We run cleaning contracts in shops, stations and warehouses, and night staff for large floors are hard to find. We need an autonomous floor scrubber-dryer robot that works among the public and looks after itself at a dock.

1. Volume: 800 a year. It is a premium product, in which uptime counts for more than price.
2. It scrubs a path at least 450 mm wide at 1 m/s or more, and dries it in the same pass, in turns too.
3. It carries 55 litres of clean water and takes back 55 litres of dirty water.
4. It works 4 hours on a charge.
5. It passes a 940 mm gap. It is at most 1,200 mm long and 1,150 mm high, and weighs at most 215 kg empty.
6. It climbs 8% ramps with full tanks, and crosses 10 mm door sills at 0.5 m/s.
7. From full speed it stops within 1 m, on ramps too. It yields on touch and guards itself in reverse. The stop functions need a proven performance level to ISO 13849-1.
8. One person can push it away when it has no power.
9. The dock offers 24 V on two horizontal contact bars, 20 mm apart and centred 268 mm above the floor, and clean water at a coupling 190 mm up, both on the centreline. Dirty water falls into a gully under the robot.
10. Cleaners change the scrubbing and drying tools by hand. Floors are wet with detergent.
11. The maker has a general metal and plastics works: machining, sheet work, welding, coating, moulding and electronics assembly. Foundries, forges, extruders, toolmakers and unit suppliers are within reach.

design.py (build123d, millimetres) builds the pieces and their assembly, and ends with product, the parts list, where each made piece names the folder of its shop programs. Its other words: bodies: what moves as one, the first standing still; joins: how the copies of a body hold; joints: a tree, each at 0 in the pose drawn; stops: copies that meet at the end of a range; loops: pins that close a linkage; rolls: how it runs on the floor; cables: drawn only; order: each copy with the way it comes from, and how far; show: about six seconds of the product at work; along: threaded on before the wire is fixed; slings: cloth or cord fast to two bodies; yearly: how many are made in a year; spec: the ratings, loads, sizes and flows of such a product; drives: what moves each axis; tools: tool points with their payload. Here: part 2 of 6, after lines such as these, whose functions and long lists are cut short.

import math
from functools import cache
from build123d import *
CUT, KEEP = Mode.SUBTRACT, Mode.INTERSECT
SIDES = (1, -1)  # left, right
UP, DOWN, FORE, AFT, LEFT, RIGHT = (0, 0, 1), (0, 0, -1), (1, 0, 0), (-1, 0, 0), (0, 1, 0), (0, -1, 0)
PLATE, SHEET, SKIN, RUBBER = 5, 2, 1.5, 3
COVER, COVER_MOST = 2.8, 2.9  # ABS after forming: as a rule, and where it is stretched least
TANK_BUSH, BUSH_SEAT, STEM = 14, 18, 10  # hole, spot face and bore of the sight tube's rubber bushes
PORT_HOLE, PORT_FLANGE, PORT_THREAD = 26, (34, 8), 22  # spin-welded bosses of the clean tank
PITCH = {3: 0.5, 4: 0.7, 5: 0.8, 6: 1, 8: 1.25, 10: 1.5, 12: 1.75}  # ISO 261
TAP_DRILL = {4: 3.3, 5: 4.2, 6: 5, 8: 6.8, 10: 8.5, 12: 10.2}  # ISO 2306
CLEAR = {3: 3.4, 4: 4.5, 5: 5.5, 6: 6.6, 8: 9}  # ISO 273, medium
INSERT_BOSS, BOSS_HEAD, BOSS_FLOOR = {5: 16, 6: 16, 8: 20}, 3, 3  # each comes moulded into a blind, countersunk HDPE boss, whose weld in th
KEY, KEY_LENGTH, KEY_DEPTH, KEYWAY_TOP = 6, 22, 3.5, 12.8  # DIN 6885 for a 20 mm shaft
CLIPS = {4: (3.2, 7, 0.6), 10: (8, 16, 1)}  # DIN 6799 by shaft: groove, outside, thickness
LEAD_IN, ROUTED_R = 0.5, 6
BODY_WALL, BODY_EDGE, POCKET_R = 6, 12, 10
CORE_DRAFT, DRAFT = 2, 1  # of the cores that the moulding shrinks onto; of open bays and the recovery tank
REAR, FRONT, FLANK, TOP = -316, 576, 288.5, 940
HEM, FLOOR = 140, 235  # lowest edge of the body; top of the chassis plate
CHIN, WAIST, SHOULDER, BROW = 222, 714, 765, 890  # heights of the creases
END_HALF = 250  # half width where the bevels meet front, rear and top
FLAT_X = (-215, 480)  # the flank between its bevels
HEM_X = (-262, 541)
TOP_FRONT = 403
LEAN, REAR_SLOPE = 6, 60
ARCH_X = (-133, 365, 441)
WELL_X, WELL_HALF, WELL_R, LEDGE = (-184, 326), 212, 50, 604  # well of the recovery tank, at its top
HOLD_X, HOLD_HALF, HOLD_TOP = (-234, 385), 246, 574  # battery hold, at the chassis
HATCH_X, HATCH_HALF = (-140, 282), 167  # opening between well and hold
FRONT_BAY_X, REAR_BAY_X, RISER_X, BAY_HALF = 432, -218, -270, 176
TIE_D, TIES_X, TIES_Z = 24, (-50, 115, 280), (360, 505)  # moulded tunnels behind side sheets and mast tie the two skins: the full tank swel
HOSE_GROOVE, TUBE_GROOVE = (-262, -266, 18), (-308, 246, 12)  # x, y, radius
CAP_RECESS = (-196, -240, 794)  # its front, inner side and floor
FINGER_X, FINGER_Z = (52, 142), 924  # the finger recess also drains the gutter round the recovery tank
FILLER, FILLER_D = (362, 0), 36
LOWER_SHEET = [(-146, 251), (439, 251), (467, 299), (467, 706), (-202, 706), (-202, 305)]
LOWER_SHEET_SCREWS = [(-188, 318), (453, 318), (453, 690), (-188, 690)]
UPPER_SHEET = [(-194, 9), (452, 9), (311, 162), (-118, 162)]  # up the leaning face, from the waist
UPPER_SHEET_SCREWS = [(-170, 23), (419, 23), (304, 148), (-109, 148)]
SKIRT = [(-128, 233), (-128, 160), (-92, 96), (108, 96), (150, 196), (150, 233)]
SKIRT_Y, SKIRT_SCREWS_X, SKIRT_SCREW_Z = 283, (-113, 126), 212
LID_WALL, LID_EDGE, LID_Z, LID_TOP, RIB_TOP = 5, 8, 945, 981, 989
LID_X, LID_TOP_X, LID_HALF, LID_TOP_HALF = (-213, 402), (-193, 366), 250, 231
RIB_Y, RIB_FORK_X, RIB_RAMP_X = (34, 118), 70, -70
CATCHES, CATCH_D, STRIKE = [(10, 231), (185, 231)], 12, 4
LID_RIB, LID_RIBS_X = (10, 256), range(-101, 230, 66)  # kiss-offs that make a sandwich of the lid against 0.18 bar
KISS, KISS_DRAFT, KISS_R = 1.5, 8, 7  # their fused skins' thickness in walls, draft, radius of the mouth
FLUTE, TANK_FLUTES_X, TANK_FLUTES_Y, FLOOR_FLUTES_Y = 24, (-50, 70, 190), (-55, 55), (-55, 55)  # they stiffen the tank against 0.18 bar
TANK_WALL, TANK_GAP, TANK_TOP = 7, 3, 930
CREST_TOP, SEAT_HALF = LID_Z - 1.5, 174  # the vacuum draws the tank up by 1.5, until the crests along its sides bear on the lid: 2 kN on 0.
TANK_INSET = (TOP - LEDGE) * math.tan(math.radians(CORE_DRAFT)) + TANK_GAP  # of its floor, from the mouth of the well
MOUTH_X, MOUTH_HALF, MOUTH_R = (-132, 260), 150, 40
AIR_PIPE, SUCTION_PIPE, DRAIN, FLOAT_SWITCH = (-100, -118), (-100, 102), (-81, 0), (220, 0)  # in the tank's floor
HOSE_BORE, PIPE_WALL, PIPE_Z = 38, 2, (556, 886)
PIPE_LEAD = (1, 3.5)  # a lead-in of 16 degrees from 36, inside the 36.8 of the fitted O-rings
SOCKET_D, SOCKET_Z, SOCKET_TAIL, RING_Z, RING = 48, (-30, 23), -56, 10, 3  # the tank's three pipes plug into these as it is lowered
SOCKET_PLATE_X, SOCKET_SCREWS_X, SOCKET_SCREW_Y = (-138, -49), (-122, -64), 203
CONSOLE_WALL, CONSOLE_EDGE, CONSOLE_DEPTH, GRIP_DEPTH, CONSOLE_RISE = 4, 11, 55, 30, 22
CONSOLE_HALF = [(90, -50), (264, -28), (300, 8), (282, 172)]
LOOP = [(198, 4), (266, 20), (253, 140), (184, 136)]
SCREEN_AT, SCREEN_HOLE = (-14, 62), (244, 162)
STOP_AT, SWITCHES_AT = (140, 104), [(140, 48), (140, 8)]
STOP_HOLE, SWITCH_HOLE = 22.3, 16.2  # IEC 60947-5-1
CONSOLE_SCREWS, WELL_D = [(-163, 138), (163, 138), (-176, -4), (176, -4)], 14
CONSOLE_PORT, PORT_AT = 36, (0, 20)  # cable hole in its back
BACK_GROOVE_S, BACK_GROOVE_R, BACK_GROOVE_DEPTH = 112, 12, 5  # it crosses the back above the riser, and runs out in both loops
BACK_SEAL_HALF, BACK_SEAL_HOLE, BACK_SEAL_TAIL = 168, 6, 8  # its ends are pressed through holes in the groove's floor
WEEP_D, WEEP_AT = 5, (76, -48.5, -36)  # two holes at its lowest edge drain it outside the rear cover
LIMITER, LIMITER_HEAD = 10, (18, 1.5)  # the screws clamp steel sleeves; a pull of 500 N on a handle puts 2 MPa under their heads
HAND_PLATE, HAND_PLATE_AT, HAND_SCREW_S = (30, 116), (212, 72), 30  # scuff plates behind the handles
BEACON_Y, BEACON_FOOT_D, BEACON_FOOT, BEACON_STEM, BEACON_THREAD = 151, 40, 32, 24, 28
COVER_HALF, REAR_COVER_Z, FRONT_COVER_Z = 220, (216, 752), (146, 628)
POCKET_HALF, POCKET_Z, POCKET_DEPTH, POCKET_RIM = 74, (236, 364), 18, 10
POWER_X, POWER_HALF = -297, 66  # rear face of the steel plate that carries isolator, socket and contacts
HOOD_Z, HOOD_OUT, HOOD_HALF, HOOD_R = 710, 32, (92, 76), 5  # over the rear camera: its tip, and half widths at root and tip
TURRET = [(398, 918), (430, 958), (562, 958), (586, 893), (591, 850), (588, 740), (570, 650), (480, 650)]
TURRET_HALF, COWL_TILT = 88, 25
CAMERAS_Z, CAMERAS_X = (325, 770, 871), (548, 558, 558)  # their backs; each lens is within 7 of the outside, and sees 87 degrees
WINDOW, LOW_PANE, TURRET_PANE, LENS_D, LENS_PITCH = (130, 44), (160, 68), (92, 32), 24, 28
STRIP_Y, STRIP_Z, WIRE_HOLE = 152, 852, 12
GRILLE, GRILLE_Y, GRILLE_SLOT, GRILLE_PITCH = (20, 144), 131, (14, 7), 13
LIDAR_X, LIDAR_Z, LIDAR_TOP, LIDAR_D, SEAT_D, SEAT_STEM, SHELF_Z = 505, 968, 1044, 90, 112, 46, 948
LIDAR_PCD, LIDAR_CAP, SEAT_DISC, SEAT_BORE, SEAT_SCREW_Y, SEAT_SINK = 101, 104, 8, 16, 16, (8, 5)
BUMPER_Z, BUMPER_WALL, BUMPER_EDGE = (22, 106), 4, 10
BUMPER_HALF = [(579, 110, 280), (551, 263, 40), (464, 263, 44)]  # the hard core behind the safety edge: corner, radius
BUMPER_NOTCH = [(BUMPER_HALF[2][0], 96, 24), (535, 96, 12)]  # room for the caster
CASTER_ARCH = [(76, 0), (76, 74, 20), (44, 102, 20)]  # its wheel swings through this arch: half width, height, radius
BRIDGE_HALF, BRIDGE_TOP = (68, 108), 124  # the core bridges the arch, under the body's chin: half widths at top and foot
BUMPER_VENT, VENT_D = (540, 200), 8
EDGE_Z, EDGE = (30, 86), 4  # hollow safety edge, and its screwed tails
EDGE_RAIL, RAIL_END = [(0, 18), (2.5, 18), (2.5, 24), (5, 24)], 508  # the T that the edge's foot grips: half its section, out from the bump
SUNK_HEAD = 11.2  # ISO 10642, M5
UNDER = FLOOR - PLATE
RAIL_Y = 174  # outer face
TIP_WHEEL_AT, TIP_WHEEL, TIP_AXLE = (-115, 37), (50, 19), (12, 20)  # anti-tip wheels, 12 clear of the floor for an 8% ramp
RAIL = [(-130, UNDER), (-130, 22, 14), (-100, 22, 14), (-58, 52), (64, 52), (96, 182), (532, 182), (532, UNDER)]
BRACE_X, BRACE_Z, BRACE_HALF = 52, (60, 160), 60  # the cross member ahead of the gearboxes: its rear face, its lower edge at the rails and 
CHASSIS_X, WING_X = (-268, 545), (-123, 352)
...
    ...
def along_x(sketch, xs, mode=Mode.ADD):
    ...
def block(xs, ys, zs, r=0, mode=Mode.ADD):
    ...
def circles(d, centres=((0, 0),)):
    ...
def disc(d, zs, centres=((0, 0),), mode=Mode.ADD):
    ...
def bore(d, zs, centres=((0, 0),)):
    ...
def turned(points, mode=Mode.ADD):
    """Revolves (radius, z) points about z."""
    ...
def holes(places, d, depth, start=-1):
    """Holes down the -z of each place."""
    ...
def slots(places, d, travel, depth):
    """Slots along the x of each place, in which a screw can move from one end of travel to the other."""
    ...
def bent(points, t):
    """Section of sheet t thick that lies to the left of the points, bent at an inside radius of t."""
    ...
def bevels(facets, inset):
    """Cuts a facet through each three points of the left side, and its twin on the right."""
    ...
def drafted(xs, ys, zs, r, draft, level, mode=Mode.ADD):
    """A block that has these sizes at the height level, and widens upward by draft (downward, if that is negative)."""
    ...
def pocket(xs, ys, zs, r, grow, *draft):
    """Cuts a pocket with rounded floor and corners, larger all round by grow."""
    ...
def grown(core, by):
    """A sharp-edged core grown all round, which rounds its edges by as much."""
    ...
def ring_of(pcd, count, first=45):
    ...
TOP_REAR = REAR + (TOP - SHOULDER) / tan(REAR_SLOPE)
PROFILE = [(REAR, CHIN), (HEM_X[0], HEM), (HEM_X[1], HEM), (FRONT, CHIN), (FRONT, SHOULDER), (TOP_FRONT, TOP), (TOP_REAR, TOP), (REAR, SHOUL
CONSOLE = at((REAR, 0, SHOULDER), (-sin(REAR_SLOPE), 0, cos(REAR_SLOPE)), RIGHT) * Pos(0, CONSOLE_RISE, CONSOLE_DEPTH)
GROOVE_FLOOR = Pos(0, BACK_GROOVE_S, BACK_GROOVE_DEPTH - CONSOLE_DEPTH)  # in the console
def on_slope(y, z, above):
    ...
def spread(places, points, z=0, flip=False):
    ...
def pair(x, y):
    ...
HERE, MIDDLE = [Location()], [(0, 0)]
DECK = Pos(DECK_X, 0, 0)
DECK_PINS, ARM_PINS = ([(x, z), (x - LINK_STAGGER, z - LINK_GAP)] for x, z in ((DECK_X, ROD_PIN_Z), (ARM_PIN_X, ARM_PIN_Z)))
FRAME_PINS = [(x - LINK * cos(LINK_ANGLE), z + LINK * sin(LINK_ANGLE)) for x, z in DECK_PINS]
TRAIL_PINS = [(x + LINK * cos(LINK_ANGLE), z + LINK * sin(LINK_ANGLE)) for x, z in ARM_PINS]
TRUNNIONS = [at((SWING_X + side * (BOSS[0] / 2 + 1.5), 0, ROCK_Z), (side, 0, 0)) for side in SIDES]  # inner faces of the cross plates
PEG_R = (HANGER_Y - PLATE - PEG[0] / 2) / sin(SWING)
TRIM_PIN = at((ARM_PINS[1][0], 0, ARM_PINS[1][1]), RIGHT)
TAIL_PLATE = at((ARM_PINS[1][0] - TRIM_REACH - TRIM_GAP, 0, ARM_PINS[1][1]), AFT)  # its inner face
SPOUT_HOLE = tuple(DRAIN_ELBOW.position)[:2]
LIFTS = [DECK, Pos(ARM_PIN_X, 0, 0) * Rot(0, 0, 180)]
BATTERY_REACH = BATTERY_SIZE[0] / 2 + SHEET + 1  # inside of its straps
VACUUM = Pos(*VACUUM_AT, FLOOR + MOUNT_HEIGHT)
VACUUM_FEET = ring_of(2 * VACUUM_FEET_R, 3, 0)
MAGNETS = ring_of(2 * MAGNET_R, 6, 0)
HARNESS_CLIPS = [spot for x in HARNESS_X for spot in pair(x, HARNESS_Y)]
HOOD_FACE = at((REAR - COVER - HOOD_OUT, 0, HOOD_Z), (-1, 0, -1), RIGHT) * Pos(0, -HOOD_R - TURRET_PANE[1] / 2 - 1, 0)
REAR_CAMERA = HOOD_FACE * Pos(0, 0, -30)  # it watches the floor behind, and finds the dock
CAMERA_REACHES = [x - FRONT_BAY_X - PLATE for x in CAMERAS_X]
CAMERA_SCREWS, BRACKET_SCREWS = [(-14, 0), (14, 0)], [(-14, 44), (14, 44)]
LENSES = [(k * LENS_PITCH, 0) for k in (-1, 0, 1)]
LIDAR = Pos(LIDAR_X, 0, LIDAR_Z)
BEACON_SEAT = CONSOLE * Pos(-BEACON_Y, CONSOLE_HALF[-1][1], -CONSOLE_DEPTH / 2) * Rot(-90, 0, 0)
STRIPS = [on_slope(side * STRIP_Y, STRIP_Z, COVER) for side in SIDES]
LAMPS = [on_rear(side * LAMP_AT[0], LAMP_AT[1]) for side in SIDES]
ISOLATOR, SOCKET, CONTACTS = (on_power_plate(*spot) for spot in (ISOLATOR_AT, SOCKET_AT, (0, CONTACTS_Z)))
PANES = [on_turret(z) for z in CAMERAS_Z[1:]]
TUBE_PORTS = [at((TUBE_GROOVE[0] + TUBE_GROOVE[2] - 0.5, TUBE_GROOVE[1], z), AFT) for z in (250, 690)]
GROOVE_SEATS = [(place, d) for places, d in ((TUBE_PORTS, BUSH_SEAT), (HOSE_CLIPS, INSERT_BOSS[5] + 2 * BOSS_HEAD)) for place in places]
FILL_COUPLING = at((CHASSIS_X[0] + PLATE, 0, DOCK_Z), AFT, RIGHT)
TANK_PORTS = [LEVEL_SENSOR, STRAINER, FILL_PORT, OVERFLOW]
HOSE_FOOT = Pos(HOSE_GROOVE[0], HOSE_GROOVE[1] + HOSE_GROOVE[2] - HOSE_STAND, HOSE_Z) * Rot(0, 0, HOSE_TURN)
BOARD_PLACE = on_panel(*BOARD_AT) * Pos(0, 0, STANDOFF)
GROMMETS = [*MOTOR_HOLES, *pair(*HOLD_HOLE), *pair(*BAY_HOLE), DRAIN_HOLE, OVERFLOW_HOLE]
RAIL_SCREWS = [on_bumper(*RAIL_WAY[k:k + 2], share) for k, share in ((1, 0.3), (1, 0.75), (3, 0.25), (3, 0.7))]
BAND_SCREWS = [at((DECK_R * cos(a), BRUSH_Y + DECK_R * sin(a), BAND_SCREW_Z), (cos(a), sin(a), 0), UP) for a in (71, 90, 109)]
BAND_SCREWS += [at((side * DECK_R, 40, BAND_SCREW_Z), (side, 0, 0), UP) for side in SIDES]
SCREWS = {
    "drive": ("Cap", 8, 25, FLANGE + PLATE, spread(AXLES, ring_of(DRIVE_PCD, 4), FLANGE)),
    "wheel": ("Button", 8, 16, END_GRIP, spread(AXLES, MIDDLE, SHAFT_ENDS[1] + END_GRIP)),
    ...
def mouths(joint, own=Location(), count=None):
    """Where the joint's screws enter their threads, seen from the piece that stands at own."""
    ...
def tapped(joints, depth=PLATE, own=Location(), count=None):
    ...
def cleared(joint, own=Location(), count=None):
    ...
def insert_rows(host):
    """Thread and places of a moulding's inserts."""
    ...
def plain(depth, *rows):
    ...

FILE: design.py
JIG = {
    "body": plain(BODY_WALL + 2, (TANK_PORTS, PORT_HOLE), (TUBE_PORTS, TANK_BUSH), ([Pos(*FILLER, TOP)], FILLER_D)),
    "lid": plain(LID_WALL + 1, (spread(HERE, CATCHES, LID_Z, True), CATCH_D)),
    "bumper": plain(BUMPER_WALL, (spread(HERE, [BUMPER_VENT], BUMPER_Z[0], True), VENT_D)),
    "recovery_tank": plain(TANK_WALL, *[(spread(HERE, spots, LEDGE, True), d) for spots, d in (([AIR_PIPE, SUCTION_PIPE, DRAIN], HOSE_BORE), ([FLOAT_SWITCH], SWITCH_HOLE))]),
    "console": plain(CONSOLE_WALL, (spread(HERE, [STOP_AT]), STOP_HOLE), (spread(HERE, SWITCHES_AT), SWITCH_HOLE), (spread(HERE, CONSOLE_SCREWS), WELL_D),
                     (spread(HERE, CONSOLE_SCREWS, -CONSOLE_DEPTH, True), LIMITER), (spread(HERE, [PORT_AT], -CONSOLE_DEPTH, True), CONSOLE_PORT), ([CONSOLE.inverse() * BEACON_SEAT], WELL_D))
    + plain(CONSOLE_WALL + 1, ([at((side * WEEP_AT[0], *WEEP_AT[1:]), (0, -sin(REAR_SLOPE), -cos(REAR_SLOPE))) for side in SIDES], WEEP_D),
            (spread([GROOVE_FLOOR], [(side * BACK_SEAL_HALF, 0) for side in SIDES], 0, True), BACK_SEAL_HOLE)),
    "rear_cover": cleared("rear cover") + plain(COVER, (LAMPS, SWITCH_HOLE), (spread([HOOD_FACE], LENSES), LENS_D)),
    "front_cover": cleared("front cover"),
    "cowl": cleared("cowl") + plain(COVER, (STRIPS, WIRE_HOLE), (spread(PANES, LENSES), LENS_D), ([Pos(LIDAR_X, 0, TURRET[1][1])], SEAT_STEM + 2)),
    "chassis": tapped(["battery", "panel", "power plate", "floor units", "skirt"]) + cleared("body") + cleared("mast foot") + plain(PLATE, (spread([VACUUM], VACUUM_FEET, -MOUNT_HEIGHT), CLEAR[6]), (spread(HERE, HARNESS_CLIPS, FLOOR), CLIP_HOLE)),
    "electrics_panel": tapped(["panel units"]) + cleared("panel") + plain(PLATE, (spread(SCREWS["power plate"][4], MIDDLE, -PLATE), CLEAR[6])) + plain(PLATE, (spread([BOARD_PLACE], BOARD_HOLES, -STANDOFF), 4.2)),
    "dock_tab": tapped(["rear scanner"], own=FILL_COUPLING * Pos(0, 0, -PLATE / 2)),
    "power_plate": tapped(["contacts"]) + cleared("isolator") + plain(PLATE, (SCREWS["power plate"][4], CLEAR[6]), ([ISOLATOR, SOCKET], STOP_HOLE), ([CONTACTS], SWITCH_HOLE)),
    "mast": tapped(["computer", "camera bracket", "seat", "mast foot"]),
    "deck_rim": tapped(["band"], own=DECK, count=len(BAND_SCREWS)),
    "squeegee_beam": tapped(["rear blade", "front blade"], BEAM_WALL + 1) + [(spread(HERE, pair(*KNOB_AT) + pair(*ROLLER_AT), BEAM_Z[1]), 8, 15, True)],
    "pitch_block": plain(2 * TRIM_HALF, ([Pos(0, 0, TRIM_HALF)], TRIM_BORE)) + tapped(["pitch"], TRIM_REACH - 4, TRIM_PIN),
    "lidar_seat": tapped(["lidar"], SEAT_DISC, LIDAR) + plain(LIDAR_Z - SHELF_Z, (spread(HERE, pair(0, SEAT_SCREW_Y)), CLEAR[4])),
}


def tap_depths(d, depth):
    """How deep the tap and its drill go for so much full thread."""
    return depth + 2 * PITCH[d], depth + 4 * PITCH[d]


def jig_holes(piece):
    for places, d, depth, threaded in JIG[piece]:
        for size, deep in zip((d, TAP_DRILL[d]), tap_depths(d, depth)) if threaded else [(d, depth + 0.5)]:
            holes(places, size, deep, -2)


# ---------------------------------------------------------------- shapes of the mouldings


def front_bay(grow):  # its core draws downward
    side = [(BAY_HALF + grow + (HOLD_TOP - z) * tan(DRAFT), z) for z in (0, LIDAR_TOP)]
    with BuildPart() as room:
        along_x(outline(side + [(-y, z) for y, z in reversed(side)]), (FRONT_BAY_X - grow, FRONT + 90))
        fillet([edge for edge in room.edges().group_by(Axis.X)[0] if abs(edge.center().Y) > 1], 30 + grow)
    return room.part


@cache
def body_core():
    r = BODY_EDGE
    brow_y = FLANK - (BROW - WAIST) * tan(LEAN)
    with BuildPart() as part:
        along_y(outline(PROFILE, grow=-r), about(FLANK - r))
        bevels([[(0, FLANK, WAIST), (1, FLANK, WAIST), (0, brow_y, BROW)], [(0, brow_y, BROW), (1, brow_y, BROW), (0, END_HALF, TOP)]], r)
        for end, flat, top, hem in zip((REAR, FRONT), FLAT_X, (TOP_REAR, TOP_FRONT), HEM_X):
            bevels([[(end, END_HALF, CHIN), (end, END_HALF, SHOULDER), (flat, FLANK, WAIST)],
                    [(end, END_HALF, SHOULDER), (top, END_HALF, TOP), (flat, FLANK, WAIST)],
                    [(end, END_HALF, CHIN), (hem, END_HALF, HEM), (flat, FLANK, CHIN + 55)]], r)
        arch = [(ARCH_X[0], 2 * HEM - FLOOR), (2 * ARCH_X[2] - ARCH_X[1], 2 * HEM - FLOOR), (ARCH_X[1], FLOOR), (ARCH_X[0], FLOOR)]
        along_y(outline(arch, POCKET_R, r), about(FLANK + r), CUT)
        for x, y, radius in (HOSE_GROOVE, TUBE_GROOVE):
            bore(2 * (radius + r), (0, TOP), [(x, y)])
        with Locations(HOSE_FOOT):  # arch over the drain hose's elbow
            pocket((-60, 110), about(17), (-100, 20), 12, r)
        pocket((REAR - 90, CAP_RECESS[0]), (-FLANK - 90, CAP_RECESS[1]), (CAP_RECESS[2], LIDAR_TOP), 14, r)
        pocket(FINGER_X, (HATCH_HALF, FLANK + 50), (FINGER_Z, LIDAR_TOP), 14, r)
        pocket(HOLD_X, about(HOLD_HALF), (0, HOLD_TOP), 54, r, -CORE_DRAFT, FLOOR)
        pocket((REAR - 90, WELL_X[0] + 40), about(BAY_HALF), (0, HOLD_TOP - 34), 20, r, -DRAFT, FLOOR)  # rear bay
        pocket((REAR - 90, REAR_BAY_X), about(BAY_HALF - 30), (0, WAIST - 14), 14, r, -DRAFT, WAIST)
        pocket((REAR - 90, RISER_X), about(112), (0, LIDAR_TOP), 20, r)  # riser to the console
        pocket(HATCH_X, about(HATCH_HALF), (0, LIDAR_TOP), 30, r)
        pocket(WELL_X, about(WELL_HALF), (LEDGE, LIDAR_TOP), WELL_R, r, CORE_DRAFT, TOP)
        pocket((HOLD_X[1] - 90, FRONT + 90), about(BAY_HALF + 38), (0, FLOOR), 20, r)  # tunnel for the frame
        add(front_bay(r), mode=CUT)
        for z in TIES_Z:
            for mouth in [*[at((x, side * FLANK, z), (0, side, 0)) for x in TIES_X for side in SIDES], at((FRONT_BAY_X, 0, z), FORE)]:
                extrude(mouth * circles(TIE_D + 2 * r), -70, taper=CORE_DRAFT, mode=CUT)
    return part.part


def flute(xs, ys, zs, grow):
    """Cuts a groove with round floor and ends, larger all round by grow."""
    with BuildPart() as room:
        block(*[(low - grow, high + grow) for low, high in (xs, ys, zs)])
        fillet(room.edges(), POCKET_R + grow)
    add(room.part, mode=CUT)


@cache
def lid_core():
    r = LID_EDGE
    nose = LID_TOP_X[1] - (RIB_TOP - LID_TOP)
    with BuildPart() as part:
        along_y(outline([(LID_X[0], LID_Z), (LID_X[1], LID_Z), (nose, RIB_TOP), (RIB_RAMP_X, RIB_TOP), (LID_TOP_X[0], LID_TOP - 2)], grow=-r), about(LID_HALF))
        bevels([[(0, LID_HALF, LID_Z), (1, LID_HALF, LID_Z), (0, LID_TOP_HALF, LID_TOP)]], r)
        for ys in ((RIB_Y[1], FLANK), (-FLANK, -RIB_Y[1])):
            pocket((REAR, FRONT), ys, (LID_TOP, LIDAR_TOP), 14, r)
        pocket((RIB_FORK_X, FRONT), about(RIB_Y[0]), (LID_TOP, LIDAR_TOP), 14, r)
    return part.part


def in_well(inset):
    """Sizes of an outline that lies so far inside the mouth of the well."""
    return (WELL_X[0] + inset, WELL_X[1] - inset), about(WELL_HALF - inset), WELL_R - inset


@cache
def tank_core():
    r = 2 * TANK_WALL
    xs, ys, corner = in_well(TANK_INSET + r)
    with BuildPart() as part:
        drafted(xs, ys, (LEDGE + r, CREST_TOP - r), corner, DRAFT, LEDGE)
        along_x(rectangle(about(SEAT_HALF + r), (TANK_TOP - r, LIDAR_TOP), POCKET_R + r), (REAR, FRONT), CUT)  # the seal's seat, between the crests
        tall, deep = (0, TANK_TOP - 48), TANK_INSET + 22
        for y in FLOOR_FLUTES_Y:
            flute((DRAIN[0] - 25, FRONT), about(FLUTE / 2, y), (0, LEDGE + 24), r)
        for x in TANK_FLUTES_X:
            for side in SIDES:
                flute(about(FLUTE / 2, x), about(deep, side * WELL_HALF), tall, r)
        for y in TANK_FLUTES_Y:
            for x in WELL_X:
                flute(about(deep, x), about(FLUTE / 2, y), tall, r)
    return part.part


def back_groove(grow=0):
    return circles(2 * (BACK_GROOVE_R + grow), [(BACK_GROOVE_S, BACK_GROOVE_DEPTH - BACK_GROOVE_R - CONSOLE_DEPTH)])


@cache
def console_core():
    r = CONSOLE_EDGE
    tip, low = CONSOLE_HALF[2][0] + 20, CONSOLE_HALF[0][1] - 10
    with BuildPart() as part:
        along_z(outline(CONSOLE_HALF + [(-u, s) for u, s in reversed(CONSOLE_HALF)], 24, -r), (r - CONSOLE_DEPTH, -r))
        back = [(-tip, 20), (-tip, 4 - GRIP_DEPTH), (-LOOP[0][0], -CONSOLE_DEPTH), (LOOP[0][0], -CONSOLE_DEPTH), (tip, 4 - GRIP_DEPTH), (tip, 20)]
        along_y(outline(back, grow=-r), about(tip), KEEP)
        along_x(outline([(low, 20), (low, -GRIP_DEPTH), (-CONSOLE_RISE, -CONSOLE_DEPTH), (tip, -CONSOLE_DEPTH), (tip, 20)], grow=-r), about(tip), KEEP)
        for side in SIDES:
            along_z(outline([(side * u, s) for u, s in LOOP], 8, r), (-CONSOLE_DEPTH, 0), CUT)
        along_x(back_groove(r), about(LOOP[0][0]), CUT)
    return part.part


@cache
def bumper_core():
    r, (low, top) = BUMPER_EDGE, BUMPER_Z
    half = [(FLANK, low), (FLANK, top), (BRIDGE_HALF[1], top, 2 * r), (BRIDGE_HALF[0], BRIDGE_TOP, 2 * r)]
    with BuildPart() as part:
        along_z(outline(both_sides(BUMPER_HALF + BUMPER_NOTCH), grow=-r), (low, BRIDGE_TOP))
        for side, grow, mode in ((half, -r, KEEP), (CASTER_ARCH, r, CUT)):
            along_x(outline(side + [(-y, *rest) for y, *rest in reversed(side)], grow=grow), (0, 2 * FRONT), mode)
    return part.part


def hull(out):
    """The body's outline seen from the side, on which the covers lie."""
    with BuildPart() as part:
        along_y(outline(PROFILE, BODY_EDGE, out), about(FLANK))
    return part.part


@cache
def turret_core():
    r = 8
    top = TURRET[1][1]
    with BuildPart() as part:
        along_y(outline(TURRET, grow=-r), about(BAY_HALF))
        bevels([[(0, TURRET_HALF, top), (1, TURRET_HALF, top), (0, TURRET_HALF + 30, SHOULDER)],
                [(535, TURRET_HALF, top), (566, TURRET_HALF - 30, top), (590, TURRET_HALF - 20, SHOULDER)]], r)
    return part.part


def cowl_shape(out):
    with BuildPart() as part:
        add(hull(out))
        add(grown(turret_core(), 8 - COVER + out))
    return part.part


def dent(half_widths, zs, depth, slant, out):
    """A hollow in the rear cover, wider by slant at its mouth than at its floor; out gives its inner side."""
    r = 6
    corners = [(-half_widths[0], zs[0]), (half_widths[0], zs[0]), (half_widths[1], zs[1]), (-half_widths[1], zs[1])]
    floor = REAR - COVER + depth - r
    with BuildPart() as part:
        loft([Plane.YZ.offset(floor) * outline(corners, grow=-slant - r / 2), Plane.YZ.offset(floor - 2 * depth) * outline(corners, grow=slant - r / 2)], ruled=True)
    return grown(part.part, r + out)


def hood(out):
    r, tip, run = HOOD_R, REAR - COVER - HOOD_OUT, HOOD_OUT + 20
    with BuildPart() as part:
        along_y(outline([(tip, HOOD_Z), (tip + run, HOOD_Z - run), (tip + run, HOOD_Z + run)], grow=-r), about(BAY_HALF))
        bevels([[(REAR, HOOD_HALF[0], 0), (REAR, HOOD_HALF[0], 1), (tip, HOOD_HALF[1], 0)]], r)
    return grown(part.part, r - COVER + out)


def rear_shape(out):
    """What lies ahead of the rear cover's inner side (out = 0) or of its outer side."""
    with BuildPart() as part:
        add(hull(out))
        band = dent((84, 88), (POCKET_Z[0] - 4, 664), 7, 6, COVER - out)  # it runs out toward the top
        add(band.rotate(Axis((REAR, 0, POCKET_Z[0]), LEFT), -0.95), mode=CUT)
        add(dent((POCKET_HALF, POCKET_HALF), POCKET_Z, POCKET_DEPTH, 6, COVER - out), mode=CUT)
        fillet(part.edges(Select.NEW), 3 + out)
        add(hood(out))
        fillet(part.edges(Select.NEW), HOOD_R + COVER - out)
    return part.part


def skin(core, by, mode=Mode.ADD):
    """The core grown by so much, sewn from its faces in a fixed order."""
    faces = sorted(grown(core, by).faces(), key=lambda face: [round(v, 2) for v in face.center()])
    add(Solid(Shell(faces)), mode=mode)


def hollow(core, edge, wall):
    skin(core, edge)
    skin(core, edge - wall, CUT)


def insert_boss(d, length, above=0):
    r = INSERT_BOSS[d] / 2
    with BuildPart() as part:
        turned([(0, -length), (r, -length), (r, -BOSS_HEAD), (r + BOSS_HEAD + above, above), (0, above)])
    return part.part


def insert_seats(host, wall):
    add([place * insert_boss(d, wall + 2, 1) for d, places in insert_rows(host) for place in places], mode=CUT)


def kiss_off(tip, length, depth, grow):
    """A drafted plug along x, which sinks one skin down -z onto the other; grow gives the inner side of that skin."""
    nose, floor = tip / 2 + grow * tan(45 - KISS_DRAFT / 2), -depth - grow
    root = nose + depth * tan(KISS_DRAFT)
    half = [(nose, floor), (root, -grow, KISS_R - grow), (root + 2 * KISS_R, -grow), (root + 2 * KISS_R, 1)]
    with BuildPart() as end:
        turned([(0, floor), *half, (0, 1)])
    with BuildPart() as plug:
        add([Pos(x, 0, 0) * end.part for x in about(length / 2)])
        along_x(outline(half + [(-y, *rest) for y, *rest in reversed(half)]), about(length / 2))
    return plug.part


def lid_skin(grow):
    rib = kiss_off(*LID_RIB, RIB_TOP - LID_Z - LID_WALL, grow)
    with BuildPart() as ribs:
        add([at((x, 0, LID_Z), DOWN, LEFT) * rib for x in LID_RIBS_X])
        add(Pos(0, 0, grow - KISS * LID_WALL) * grown(lid_core(), LID_EDGE), mode=KEEP)
    with BuildPart() as part:
        skin(lid_core(), LID_EDGE - grow)
        add(ribs.part, mode=CUT)
    return part.part


# ---------------------------------------------------------------- shell


def drill_point(d):
    with BuildPart() as part:
        turned([(0, -d / 2 / tan(59)), (d / 2, 0), (d / 2, PLATE), (0, PLATE)])
    return part.part


def make_body():
    with BuildPart() as part:
        hollow(body_core(), BODY_EDGE, BODY_WALL)
        add([place * drill_point(d) for place, d in GROOVE_SEATS], mode=CUT)
        insert_seats("Body", BODY_WALL)
        jig_holes("body")
    return part.part


def make_lid():
    with BuildPart() as part:
        add(lid_skin(0))
        add(lid_skin(LID_WALL), mode=CUT)
        insert_seats("Lid", LID_WALL)
        jig_holes("lid")
    return part.part


def tank_mouth():
    return rectangle(MOUTH_X, about(MOUTH_HALF), MOUTH_R)


def make_recovery_tank():  # 54 litres to the brim; the ball shuts the air off at 42
    with BuildPart() as part:
        hollow(tank_core(), 2 * TANK_WALL, TANK_WALL)
        along_z(tank_mouth(), about(2 * TANK_WALL, TANK_TOP), CUT)
        jig_holes("recovery_tank")
    return part.part


def screen_opening():
    return rectangle(about(SCREEN_HOLE[0] / 2, SCREEN_AT[0]), about(SCREEN_HOLE[1] / 2, SCREEN_AT[1]), ROUTED_R)


def make_console():
    with BuildPart() as part:
        hollow(console_core(), CONSOLE_EDGE, CONSOLE_WALL)
        along_z(screen_opening(), about(CONSOLE_WALL + 1), CUT)
        jig_holes("console")
    return part.part


def make_beacon_foot():
    with BuildPart() as part:
        disc(BEACON_FOOT_D, (-BEACON_FOOT_D, BEACON_FOOT))
        split(bisect_by=Plane((0, 0, 0), z_dir=(cos(REAR_SLOPE), 0, sin(REAR_SLOPE))))
        bore(TAP_DRILL[12], (-BEACON_FOOT_D, BEACON_FOOT))
        bore(12, (BEACON_FOOT - BEACON_THREAD, BEACON_FOOT))
    return part.part


def make_bumper():
    with BuildPart() as part:
        hollow(bumper_core(), BUMPER_EDGE, BUMPER_WALL)
        insert_seats("Bumper", BUMPER_WALL)
        jig_holes("bumper")
    return part.part


def rail_bar():
    """The T section along the bumper's front."""
    with BuildPart() as part:
        for (near, _), (far, half) in zip(EDGE_RAIL[::2], EDGE_RAIL[1::2]):
            with BuildSketch() as band:
                add(outline(both_sides(BUMPER_HALF), grow=far))
                add(outline(both_sides(BUMPER_HALF), grow=near), mode=CUT)
                add(rectangle((0, RAIL_END), about(FLANK)), mode=CUT)
            along_z(band.sketch, about(half, sum(EDGE_Z) / 2))
    return part.part


def make_edge_rail():
    with BuildPart() as sink:
        turned([(0, -SUNK_HEAD / 2), (SUNK_HEAD / 2 + 1, 1), (0, 1)])
    with BuildPart() as part:
        add(rail_bar())
        holes(RAIL_SCREWS, CLEAR[5], PLATE)
        add([screw * sink.part for screw in RAIL_SCREWS], mode=CUT)
    return part.part


def power_window():
    return rectangle(about(POCKET_HALF - POCKET_RIM), (POCKET_Z[0] + POCKET_RIM, POCKET_Z[1] - POCKET_RIM), ROUTED_R)


def make_rear_cover():  # it carries only the lamps, on a long lead with a plug
    with BuildPart() as part:
        add(rear_shape(COVER))
        add(rear_shape(0), mode=CUT)
        block((2 * REAR, 0), about(COVER_HALF), REAR_COVER_Z, mode=KEEP)
        along_x(power_window(), (2 * REAR, 0), CUT)
        jig_holes("rear_cover")
    return part.part


def camera_window():
    return rectangle(about(WINDOW[0] / 2), about(WINDOW[1] / 2, CAMERAS_Z[0]), ROUTED_R)


def make_front_cover():
    with BuildPart() as part:
        add(hull(COVER))
        add(hull(0), mode=CUT)
        block((0, 2 * FRONT), about(COVER_HALF), FRONT_COVER_Z, mode=KEEP)
        along_x(camera_window(), about(10, FRONT), CUT)
        jig_holes("front_cover")
    return part.part


def make_cowl():
    drawn = Rot(0, COWL_TILT, 0)  # the way it leaves its tool
    top = (drawn.inverse() * on_slope(0, TOP - 9, 0)).position
    low = (drawn.inverse() * Pos(FRONT + COVER - 0.5, 0, FRONT_COVER_Z[1] + 1)).position
    with BuildPart() as part:
        add(cowl_shape(COVER))
        add(cowl_shape(0), mode=CUT)
        extrude(drawn * Pos(0, 0, low.Z) * rectangle((top.X, low.X), about(COVER_HALF)), TOP, mode=KEEP)
        jig_holes("cowl")
    return part.part


def flat(points, t, r, d=0, centres=()):
    with BuildPart() as part:
        along_z(outline(points, r), about(t / 2))
        if d:
            bore(d, about(t), centres)
    return part.part


def make_lower_sheet():
    return flat(LOWER_SHEET, SKIN, 6, CLEAR[6], LOWER_SHEET_SCREWS)  # wide holes let the body swell


def make_upper_sheet():
    return flat(UPPER_SHEET, SKIN, 4, CLEAR[6], UPPER_SHEET_SCREWS)


def make_wheel_skirt():
    return flat(SKIRT, SHEET, 8, CLEAR[5], [(x, SKIRT_SCREW_Z) for x in SKIRT_SCREWS_X])


def make_hand_plate():
    (u, s) = (size / 2 for size in HAND_PLATE)
    return flat([(-u, -s), (u, -s), (u, s), (-u, s)], SHEET, 12, CLEAR[6], pair(0, HAND_SCREW_S))


def make_grille():
    with BuildPart() as part:
        block(about(GRILLE[0] / 2), about(GRILLE[1] / 2), (0, SHEET), 4)
        with BuildSketch():
            with GridLocations(0, GRILLE_PITCH, 1, 10):
                RectangleRounded(*GRILLE_SLOT, 2)
        extrude(amount=SHEET, mode=CUT)
    return part.part


def pane(size):
    with BuildPart() as part:
        block(about(size[0] / 2), about(size[1] / 2), (0, SHEET), size[1] / 4)
    return part.part


def make_low_pane():
    return pane(LOW_PANE)


def make_turret_pane():
    return pane(TURRET_PANE)


def spigot_end(z, way):
    """Outline of a pipe's end that leads into an O-ring, from its face outward; way is 1 at a lower end."""
    return [(HOSE_BORE / 2 - PIPE_LEAD[0], z), (HOSE_BORE / 2, z + way * PIPE_LEAD[1])]


def make_standpipe():
    inside, length = HOSE_BORE / 2 - PIPE_WALL, PIPE_Z[1] - PIPE_Z[0]
    with BuildPart() as part:
        turned([(inside, 0), *spigot_end(0, 1), *spigot_end(length, -1)[::-1], (inside, length)])
    return part.part


def make_drain_pipe():
    d, wall, length = DRAIN_PIPE
    with BuildPart() as part:
        disc(d, (-length, 0))
        bore(d - 2 * wall, (-length, 0))
    return part.part

# ---------------------------------------------------------------- frame


def make_chassis():
    rear, front = CHASSIS_X
    inner, low, flange_end = SKIRT_Y - 2 * PLATE - 4, SKIRT_SCREW_Z - 14, SKIRT[-1][0] - 6
    half = [(front, 203, 10), (WING_X[1], 203, 10), (WING_X[1], inner, 10), (flange_end, inner, 2), (flange_end, FLANK), (WING_X[0], FLANK)]
    left = [*HOSE_NOTCH, (rear, HOSE_NOTCH[-1][1], 6)]
    right = [(rear, -170, 6), (-216, -170, 6), (-216, -210, 10), (-186, -238, 20), (WING_X[0], -238, 4)]
    with BuildPart() as part:
        along_x(bent([(SKIRT_Y, low), (SKIRT_Y, FLOOR), (-SKIRT_Y, FLOOR), (-SKIRT_Y, low)], PLATE), CHASSIS_X)
        along_z(outline(half + left + right + both_sides(half)[len(half):]), (low, FLOOR), KEEP)
        for side in SIDES:
            block(about(51, DECK_X + 11), about(51, side * (BRUSH_Y - 13)), (UNDER, FLOOR), 6, CUT)  # a brush motor lifts out here with its flange
        for lift in LIFTS:
            along_z(lift * rectangle((-24, 72), about(26), 6), (UNDER, FLOOR), CUT)  # actuators
        bore(CABLE_HOLE_D, (UNDER, FLOOR), [*GROMMETS, EXHAUST_HOLE])
        bore(SPOUT_HOLE_D, (UNDER, FLOOR), [SPOUT_HOLE])
        bore(16, (UNDER, FLOOR), [(p.position.X, p.position.Y) for p in mouths("bumper", count=2)])  # for the driver
        jig_holes("chassis")
    return part.part


def make_rail():
    with BuildPart() as part:
        along_z(outline(RAIL, 4), about(PLATE / 2))
        bore(BEARING_D + 0.3, about(PLATE), [(0, AXLE_Z)])
        bore(CLEAR[8], about(PLATE), [(x, AXLE_Z + z) for x, z in ring_of(DRIVE_PCD, 4)])
        bore(PIN_HOLE, about(PLATE), [TIP_WHEEL_AT])
    return part.part


def make_cross_member():  # in a scuff of 1.1 kN up and 550 N sideways, a rail sees 120 MPa at most and its tyre moves by 0.4
    y, (foot, arch) = RAIL_Y - PLATE, BRACE_Z
    half = [(y, UNDER, 2), (y, foot, 2), (y - 20, foot), (BRACE_HALF, arch, 40)]
    return flat(half + [(-u, *rest) for u, *rest in reversed(half)], PLATE, 10)


def make_hanger():
    front, (rear, low) = FRAME_PINS[0][0] + EYE_R + 1, (v - EYE_R - 2 for v in TRAIL_PINS[1])
    points = [(rear, UNDER, 2), (rear, low), (FRAME_PINS[1][0] + 8, low), (front, FRAME_PINS[1][1] + 8), (front, UNDER, 2)]
    with BuildPart() as part:
        add(flat(points, PLATE, 10, PIN_HOLE, FRAME_PINS + TRAIL_PINS))
        block((BRACE_X - 0.15, BRACE_X + PLATE + 0.15), (BRACE_Z[1] - 3, FLOOR), about(PLATE), 2, CUT)  # it straddles the cross member
    return part.part


def make_tower():
    y = LINK_Y + PLATE
    with BuildPart() as part:
        along_z(bent([(22, y), (-34, y), (-34, -y), (22, -y)], PLATE), (0, TOWER_PIN_Z - FLOOR + EYE_R + 2))
        along_y(circles(PIN_HOLE, [(0, TOWER_PIN_Z - FLOOR)]), about(y), CUT)
    return part.part


def make_caster_bracket():
    y, height = CASTER_HALF, UNDER - CASTER_TOP
    with BuildPart() as part:
        along_x(bent([(-y, height), (-y, 0), (y, 0), (y, height)], PLATE), (-CASTER_PLATE[0] / 2 - 1, CASTER_RIBS_X[1] + PLATE + 6 - CASTER_X))
        for x in CASTER_RIBS_X:
            block(about(CASTER_SLOT / 2, x + PLATE / 2 - CASTER_X), about(y), (CASTER_RIB_Z[0] - CASTER_TOP, height), mode=CUT)
        bore(CLEAR[8], (0, PLATE), CASTER_SCREWS)
    return part.part


def make_caster_rib():
    end, tongue, (deep, shallow) = RAIL_Y - 2 * PLATE, CASTER_TONGUE / 2, CASTER_RIB_Z
    half = [(end, UNDER), (end, shallow), (CASTER_HALF + 16, deep, 40), (tongue, deep, 8), (tongue, CASTER_TOP + PLATE)]
    return flat(half + [(-u, *rest) for u, *rest in reversed(half)], PLATE, 2)


def bumper_bracket(side):
    (rear, front), y, low, top, rail_end = BRACKET_X, side * (RAIL_Y - PLATE), BUMPER_Z[1], UNDER - 8, RAIL[-1][0]
    with BuildPart() as part:
        along_x(bent([(side * (BUMPER_SCREW_Y - 14), low), (y, low), (y, top)][::side], PLATE), BRACKET_X)
        along_y(outline([(rear, 0), (front, 0), (front, low + 26, 6), (rail_end, low + 32, 8), (rail_end, top), (rear, top)]), about(RAIL_Y), KEEP)
        bore(CLEAR[6], (low, low + PLATE), [(x, side * BUMPER_SCREW_Y) for x in BUMPER_SCREWS_X])
    return part.part


def make_left_bumper_bracket():
    return bumper_bracket(1)


def make_right_bumper_bracket():
    return bumper_bracket(-1)


def make_dock_tab():
    (u, v), top = SCANNER_AT, UNDER - DOCK_Z
    end, floor, (near, far) = u + SCANNER_HALF, top - FILL_GAP[1], about(FILL_GAP[0] / 2, -FILL_WAY[0])
    points = [(-DOCK_HALF, top, 2), (-DOCK_HALF, -14), (end, -14), (end, top, 2), (far, top, 2), (far, floor), (near, floor), (near, top, 2)]
    with BuildPart() as part:
        add(flat(points, PLATE, 10, SWITCH_HOLE, MIDDLE))
        bore(SCANNER_PEG + 0.3, about(PLATE), [(u + x, v + y) for x, y in SCANNER_PEGS])
        jig_holes("dock_tab")
    return part.part


def make_battery_tray():
    x, y = BATTERY_REACH - 0.5, BATTERY_SIZE[1] / 2 + SHEET + 0.5
    with BuildPart() as part:
        along_y(bent([(-x, TRAY_HEIGHT), (-x, 0), (x, 0), (x, TRAY_HEIGHT)], SHEET), about(STRAP_Y - 22))
        along_x(bent([(-y, TRAY_HEIGHT), (-y, 0), (y, 0), (y, TRAY_HEIGHT)], SHEET), about(x - 12))
    return part.part


def make_battery_strap():
    x, top, foot = BATTERY_REACH, STRAP_TOP, BATTERY_REACH + STRAP_FOOT
    with BuildPart() as part:
        along_y(bent([(-foot, 0), (-x, 0), (-x, top), (x, top), (x, 0), (foot, 0)], SHEET), about(STRAP_HALF))
        bore(CLEAR[5], (0, SHEET), [(side * (x + STRAP_SCREW), 0) for side in SIDES])
    return part.part


def make_battery_pad():
    with BuildPart() as part:
        block(about(BATTERY_REACH - 10), about(STRAP_HALF), (0, PAD), PAD_R)
    return part.part


def cable_slot(grow=0):
    return rectangle((SLOT_Y[0] - grow, SLOT_Y[1] + grow), about(SLOT_HALF + grow, SLOT_Z), 10 + grow)


def make_electrics_panel():
    with BuildPart() as part:
        along_y(bent([(CHASSIS_X[0] + 2, FLOOR), (PANEL_X + PLATE, FLOOR), (PANEL_X + PLATE, PANEL_TOP)], PLATE), PANEL_Y)
        along_x(cable_slot(), about(PLATE, PANEL_X), CUT)
        jig_holes("electrics_panel")
    return part.part


def make_power_plate():
    foot = FLOOR + PLATE  # it is screwed down through the foot of the electrics panel
    with BuildPart() as part:
        along_y(bent([(POWER_X, POCKET_Z[1] - 4), (POWER_X, foot), (PANEL_X - 10, foot)], PLATE), about(POWER_HALF))
        jig_holes("power_plate")
    return part.part


def make_socket_plate():
    with BuildPart() as part:
        block(SOCKET_PLATE_X, about(SOCKET_SCREW_Y + 14), (-PLATE, 0), 10)
        bore(SOCKET_D + 0.5, (-PLATE, 0), [AIR_PIPE, SUCTION_PIPE, DRAIN])
        slots([at((x, y, 0), UP, LEFT) for x in SOCKET_SCREWS_X for _, y in pair(x, SOCKET_SCREW_Y)], CLEAR[6], about(3), PLATE)
    return part.part


def make_mast():  # it stands on the chassis; the body only steadies it, through slots
    with BuildPart() as part:
        along_y(bent([(LIDAR_X + 28, SHELF_Z), (FRONT_BAY_X, SHELF_Z), (FRONT_BAY_X, FLOOR), (FRONT_BAY_X + MAST_FOOT, FLOOR)], PLATE), about(MAST_HALF))
        bore(SEAT_BORE, (SHELF_Z - PLATE, SHELF_Z), [(LIDAR_X, 0)])
        slots([screw * Rot(0, 0, 90) for screw in SCREWS["mast"][4]], CLEAR[6], about(MAST_SLOT / 2), PLATE)
        jig_holes("mast")
    return part.part


def z_bracket(reach):
    with BuildPart() as part:
        along_x(bent([(-10, -SHEET), (24, -SHEET), (24, -reach), (54, -reach)], SHEET), about(24))
        bore(CLEAR[4], (-SHEET, 0), CAMERA_SCREWS)
        bore(CLEAR[4], (-reach, SHEET - reach), BRACKET_SCREWS)
    return part.part


def make_camera_bracket():
    return z_bracket(CAMERA_REACHES[0])


def make_turret_bracket():
    return z_bracket(CAMERA_REACHES[1])


def make_rear_bracket():
    tip, knee = ((REAR_CAMERA * Pos(0, v, 0)).position for v in (10, -18))
    with BuildPart() as part:
        along_y(bent([(tip.X, tip.Z), (knee.X, knee.Z), (RISER_X, knee.Z), (RISER_X, SCREWS["rear bracket"][4][0].position.Z + 8)], SHEET), about(24))
        holes(spread([REAR_CAMERA], CAMERA_SCREWS), CLEAR[4], SHEET)
        holes(SCREWS["rear bracket"][4], CLEAR[5], SHEET)
    return part.part


def make_lidar_seat():
    low, c = SHELF_Z - LIDAR_Z, LEAD_IN
    with BuildPart() as part:
        turned([(SEAT_BORE / 2, low), (SEAT_STEM / 2 - c, low), (SEAT_STEM / 2, low + c), (SEAT_STEM / 2, -SEAT_DISC, 0.4), (SEAT_D / 2 - c, -SEAT_DISC), (SEAT_D / 2, c - SEAT_DISC),
                (SEAT_D / 2, -c), (SEAT_D / 2 - c, 0), (SEAT_BORE / 2, 0)])
        bore(SEAT_SINK[0], (-SEAT_SINK[1], 0), pair(0, SEAT_SCREW_Y))
        jig_holes("lidar_seat")
    return part.part


# ---------------------------------------------------------------- traction


def keyway(zs):
    block((0, KEYWAY_TOP), about(KEY / 2), zs, mode=CUT)


def make_bearing_housing():
    c = LEAD_IN
    with BuildPart() as part:
        turned([(HOUSING_SEAT / 2 + c, 0), (FLANGE_D / 2 - c, 0), (FLANGE_D / 2, c), (FLANGE_D / 2, FLANGE - c), (FLANGE_D / 2 - c, FLANGE), (HOUSING_D / 2, FLANGE, 0.4),
                (HOUSING_D / 2, HOUSING_LENGTH - c), (HOUSING_D / 2 - c, HOUSING_LENGTH), (SEAL_D / 2 + c, HOUSING_LENGTH), (SEAL_D / 2, HOUSING_LENGTH - c),
                (SEAL_D / 2, BEARINGS_END), (HOUSING_SEAT / 2, BEARINGS_END, 0.2), (HOUSING_SEAT / 2, c)])
        bore(CLEAR[8], (0, FLANGE), ring_of(DRIVE_PCD, 4))
    return part.part


def make_bearing_spacer():  # between the outer rings
    with BuildPart() as part:
        disc(BEARING_SPACER[0], (0, BEARING_SPACER[2]))
        bore(BEARING_SPACER[1], (0, BEARING_SPACER[2]))
    return part.part


def make_wheel_shaft():
    (inner, outer), r, seat, c = SHAFT_ENDS, SLIDE_SEAT / 2, PRESS_SEAT / 2, LEAD_IN
    groove = [(r, PILOT - CIRCLIP[1]), (CIRCLIP[0] / 2, PILOT - CIRCLIP[1]), (CIRCLIP[0] / 2, PILOT), (seat, PILOT)]
    with BuildPart() as part:
        turned([(0, inner), (r - c, inner), (r, inner + c), *groove, (seat, BEARINGS_END, 0.2), (COLLAR_D / 2, BEARINGS_END), (COLLAR_D / 2, HUB_SEAT - c), (COLLAR_D / 2 - c, HUB_SEAT),
                (r, HUB_SEAT, 0.2), (r, outer - c), (r - c, outer), (4, outer), (4, outer - END_THREAD), (3.4, outer - END_THREAD), (3.4, outer - END_HOLE + 3.4 / tan(59)), (0, outer - END_HOLE)])
        for z in KEYS_AT:
            with BuildSketch(Plane.YZ.offset(SHAFT_D / 2 - KEY_DEPTH)):
                with Locations((0, z)):
                    SlotOverall(KEY_LENGTH, KEY, rotation=90)
            extrude(amount=KEY, mode=CUT)
    return part.part


def wheel_casting(stock):
    """The dish as cast, with so much stock on the hub's inner face."""
    rim, web, edge = RIM_D / 2, WEB_Z, HUB_LENGTH + 4 - WHEEL_WIDTH
    with BuildPart() as part:
        turned([(0, -stock), (HUB_D / 2 - stock / 28, -stock), (HUB_D / 2 + 1, web, 5), (rim - RIM_WALL - 2, web, 4), (rim - RIM_WALL - 0.5, edge, 1), (rim - 1.5, edge, 1), (rim, HUB_LENGTH), (0, HUB_LENGTH)])
    return part.part


def make_wheel_centre():
    with BuildPart() as part:
        add(wheel_casting(0))
        turned([(0, 0), (SHAFT_D / 2 + LEAD_IN, 0), (SHAFT_D / 2, LEAD_IN), (SHAFT_D / 2, HUB_LENGTH), (0, HUB_LENGTH)], CUT)
        keyway((0, HUB_LENGTH))
    return part.part


def make_tyre():
    rim, outer, edge = RIM_D / 2, HUB_LENGTH + 2, HUB_LENGTH + 4 - WHEEL_WIDTH
    with BuildPart() as part:
        turned([(rim, HUB_LENGTH), (rim + 2, outer), (WHEEL_D / 2, outer, 5), (WHEEL_D / 2, outer - WHEEL_WIDTH, 5), (rim + 0.5, outer - WHEEL_WIDTH), (rim - 1.5 + 1.5 / 23, edge + 2)])
    return part.part


# ---------------------------------------------------------------- brush deck and lifts


def grooved_pin(d, grip):
    groove, _, clip = CLIPS[d]
    with BuildPart() as part:
        disc(d, about(grip / 2 + PIN_END))
        chamfer(part.edges().filter_by(GeomType.CIRCLE), LEAD_IN)
        for side in SIDES:
            near, far = side * grip / 2, side * (grip / 2 + clip + 0.1)
            turned([(groove / 2, near), (d, near), (d, far), (groove / 2, far)], CUT)
    return part.part


def make_pivot_pin():
    return grooved_pin(PIN_D, PIN_GRIP)


def make_spacer():  # centres an actuator on its pin
    with BuildPart() as part:
        disc(SPACER[0], about(SPACER[2] / 2))
        bore(SPACER[1], about(SPACER[2]))
    return part.part


def make_link():
    with BuildPart() as part:
        with BuildSketch():
            SlotCenterPoint((LINK / 2, 0), (LINK, 0), 2 * EYE_R)
        extrude(amount=PLATE / 2, both=True)
        bore(BUSH_D, about(PLATE), [(0, 0), (LINK, 0)])
    return part.part


def make_deck_plate():
    with BuildPart() as part:
        with BuildSketch():
            SlotCenterToCenter(2 * BRUSH_Y, 2 * DECK_R, rotation=90)
        extrude(amount=PLATE)
        bore(40.5, (0, PLATE), pair(0, BRUSH_Y))  # the gearboxes' pilots
        bore(CLEAR[6], (0, PLATE), [(x, y + side * BRUSH_Y) for side in SIDES for x, y in ring_of(BRUSH_PCD, 4)])
        bore(10.5, (0, PLATE), pair(*NOZZLE))
    return part.part


def make_deck_cheek():
    foot, top = DECK_Z + PLATE, ROD_PIN_Z + EYE_R + 1
    return flat([(-55, foot, 2), (55, foot, 2), (16, top), (-16, top)], PLATE, 10, PIN_HOLE, [(x - DECK_X, z) for x, z in DECK_PINS])


def half_hoop(r, t, zs):
    """Half of the wall that runs round the deck, r on its inside."""
    with BuildSketch() as sketch:
        SlotCenterToCenter(2 * BRUSH_Y, 2 * (r + t), rotation=90)
        SlotCenterToCenter(2 * BRUSH_Y, 2 * r, rotation=90, mode=CUT)
        add(rectangle(about(FLANK), (SEAM / 2, FLANK)), mode=KEEP)
    along_z(sketch.sketch, zs)


def make_deck_rim():
    with BuildPart() as part:
        half_hoop(*DECK_RIM)
        jig_holes("deck_rim")
    return part.part


def make_splash_skirt():
    with BuildPart() as part:
        half_hoop(*SPLASH_SKIRT)
        slots(BAND_SCREWS, CLEAR[5], (-SKIRT_RISE, 0), 2 * CLAMPED)
    return part.part


def make_deck_band():
    with BuildPart() as part:
        half_hoop(*DECK_BAND)
        holes(BAND_SCREWS, CLEAR[6], 2 * CLAMPED)
    return part.part


def make_brush_hub():  # its flats drive the brush
    height = HUB_Z[1] - HUB_Z[0]
    with BuildPart() as part:
        with BuildSketch():
            RegularPolygon(HUB_AF / 2, 6, major_radius=False)
        extrude(amount=height)
        turned([(0, 0), (SHAFT_D / 2, 0), (SHAFT_D / 2, height - LEAD_IN), (SHAFT_D / 2 + LEAD_IN, height), (0, height)], CUT)
        keyway((0, height))
        bore(MAGNET_POCKET, (0, MAGNET[1]), MAGNETS)
    return part.part


def make_lift_spring():  # 1.9 N a mm
    with BuildPart() as part:
        disc(SPRING_D, (0, SPRING_FITTED))
        bore(SPRING_D - 2 * SPRING_WIRE, (0, SPRING_FITTED))
    return part.part


# ---------------------------------------------------------------- squeegee


def make_squeegee_arm():  # two, joined by cross plates, hang level on four links; the yoke rocks until it meets their lower edges
    nose, (upper, lower) = TRUNNIONS[0].position.X + YOKE + PLATE, ARM_PINS
    low = ROCK_Z - (ROCK_Z - YOKE_TOP - HANGER_Y * sin(ROCK)) / cos(ROCK)
    tail, top, (under, over) = TAIL_PLATE.position.X - YOKE - PLATE, upper[1] + EYE_R + 1, about(CROSS_HALF + PLATE, lower[1])
    side = [(nose, low, 2), (nose, BOSS_Z[1], 4), (SWING_X - 10, BOSS_Z[1], 20), (upper[0] + 12, top), (upper[0] - 16, top), (tail, over, 4), (tail, under, 4), (SWING_X - 70, low, 20)]
    with BuildPart() as part:
        add(flat(side, PLATE, 10, PIN_HOLE, [upper]))
        slots([Pos(*lower, PLATE / 2)], PIN_HOLE, about(TRIM), PLATE)
    return part.part


def between_arms(hole):
    y, z = HANGER_Y - PLATE, CROSS_HALF
    return flat([(-y, -z), (y, -z), (y, z), (-y, z)], YOKE, 2, hole, MIDDLE)


def make_cross_plate():
    return between_arms(ROCK_BUSH[0])


def make_tail_plate():  # the pitch screw is locked to it between its head and a nut
    return between_arms(CLEAR[8])


def make_pitch_block():  # carries the arm's lower pin
    with BuildPart() as part:
        block((-TRIM_REACH, TRIM_BLOCK[0] - TRIM_REACH), about(TRIM_BLOCK[1] / 2), about(TRIM_HALF))
        jig_holes("pitch_block")
    return part.part


def make_swing_boss():
    with BuildPart() as part:
        block(about(BOSS[0] / 2), about(BOSS[1] / 2), BOSS_Z)
        bore(SWING_BUSH[0], BOSS_Z)
        holes([at((side * BOSS[0] / 2, 0, ROCK_Z), (side, 0, 0)) for side in SIDES], DOWEL_SEAT, TRUNNION_SEAT + 1)
    return part.part


def make_swing_pin():  # its shoulder stands it square on the yoke for welding
    (groove, _, clip), r, c = SWING_CLIP, SWING_PIN_D / 2, LEAD_IN
    top = SWING_GRIP + clip + PIN_END
    with BuildPart() as part:
        turned([(0, -TENON[1]), (TENON[0] / 2 - c, -TENON[1]), (TENON[0] / 2, c - TENON[1]), (TENON[0] / 2, 0, 0.2), (r, 0), (r, SWING_GRIP), (groove / 2, SWING_GRIP),
                (groove / 2, SWING_GRIP + clip + 0.1), (r, SWING_GRIP + clip + 0.1), (r, top - c), (r - c, top), (0, top)])
    return part.part


def make_stop_peg():
    with BuildPart() as part:
        disc(PEG[0], (0, PEG[1]))
    return part.part


def make_yoke():
    (x, y), head = KNOB_AT, YOKE_HALF + PLATE
    half = [(SWING_X, YOKE_HALF), (SWING_X - 115, YOKE_HALF, 30), (x + 32, y + 22, 20), (x - 18, y + 22, 4), (x - 18, y - 22, 4), (x + 14, y - 22, 20), (SWING_X - 150, 12, 20)]
    zs = (BEAM_Z[1], YOKE_TOP)
    with BuildPart() as part:
        with BuildSketch() as plan:
            add(outline(both_sides(half)))
            add(circles(2 * head, [(SWING_X, 0)]))
            fillet(plan.vertices().filter_by(lambda v: SWING_X - head < v.X < SWING_X), 20)
        extrude(Plane.XY.offset(zs[0]) * plan.sketch, YOKE, dir=UP)
        for side in SIDES:  # open slots let the beam pull free when it strikes
            block((x - 40, x + CLEAR[8] / 2), about(CLEAR[8] / 2, side * y), zs, 4.4, CUT)
        bore(TENON[0] + 0.3, zs, [(SWING_X, 0)])
        bore(PEG[0] + 0.3, zs, [(SWING_X - PEG_R, 0)])
    return part.part
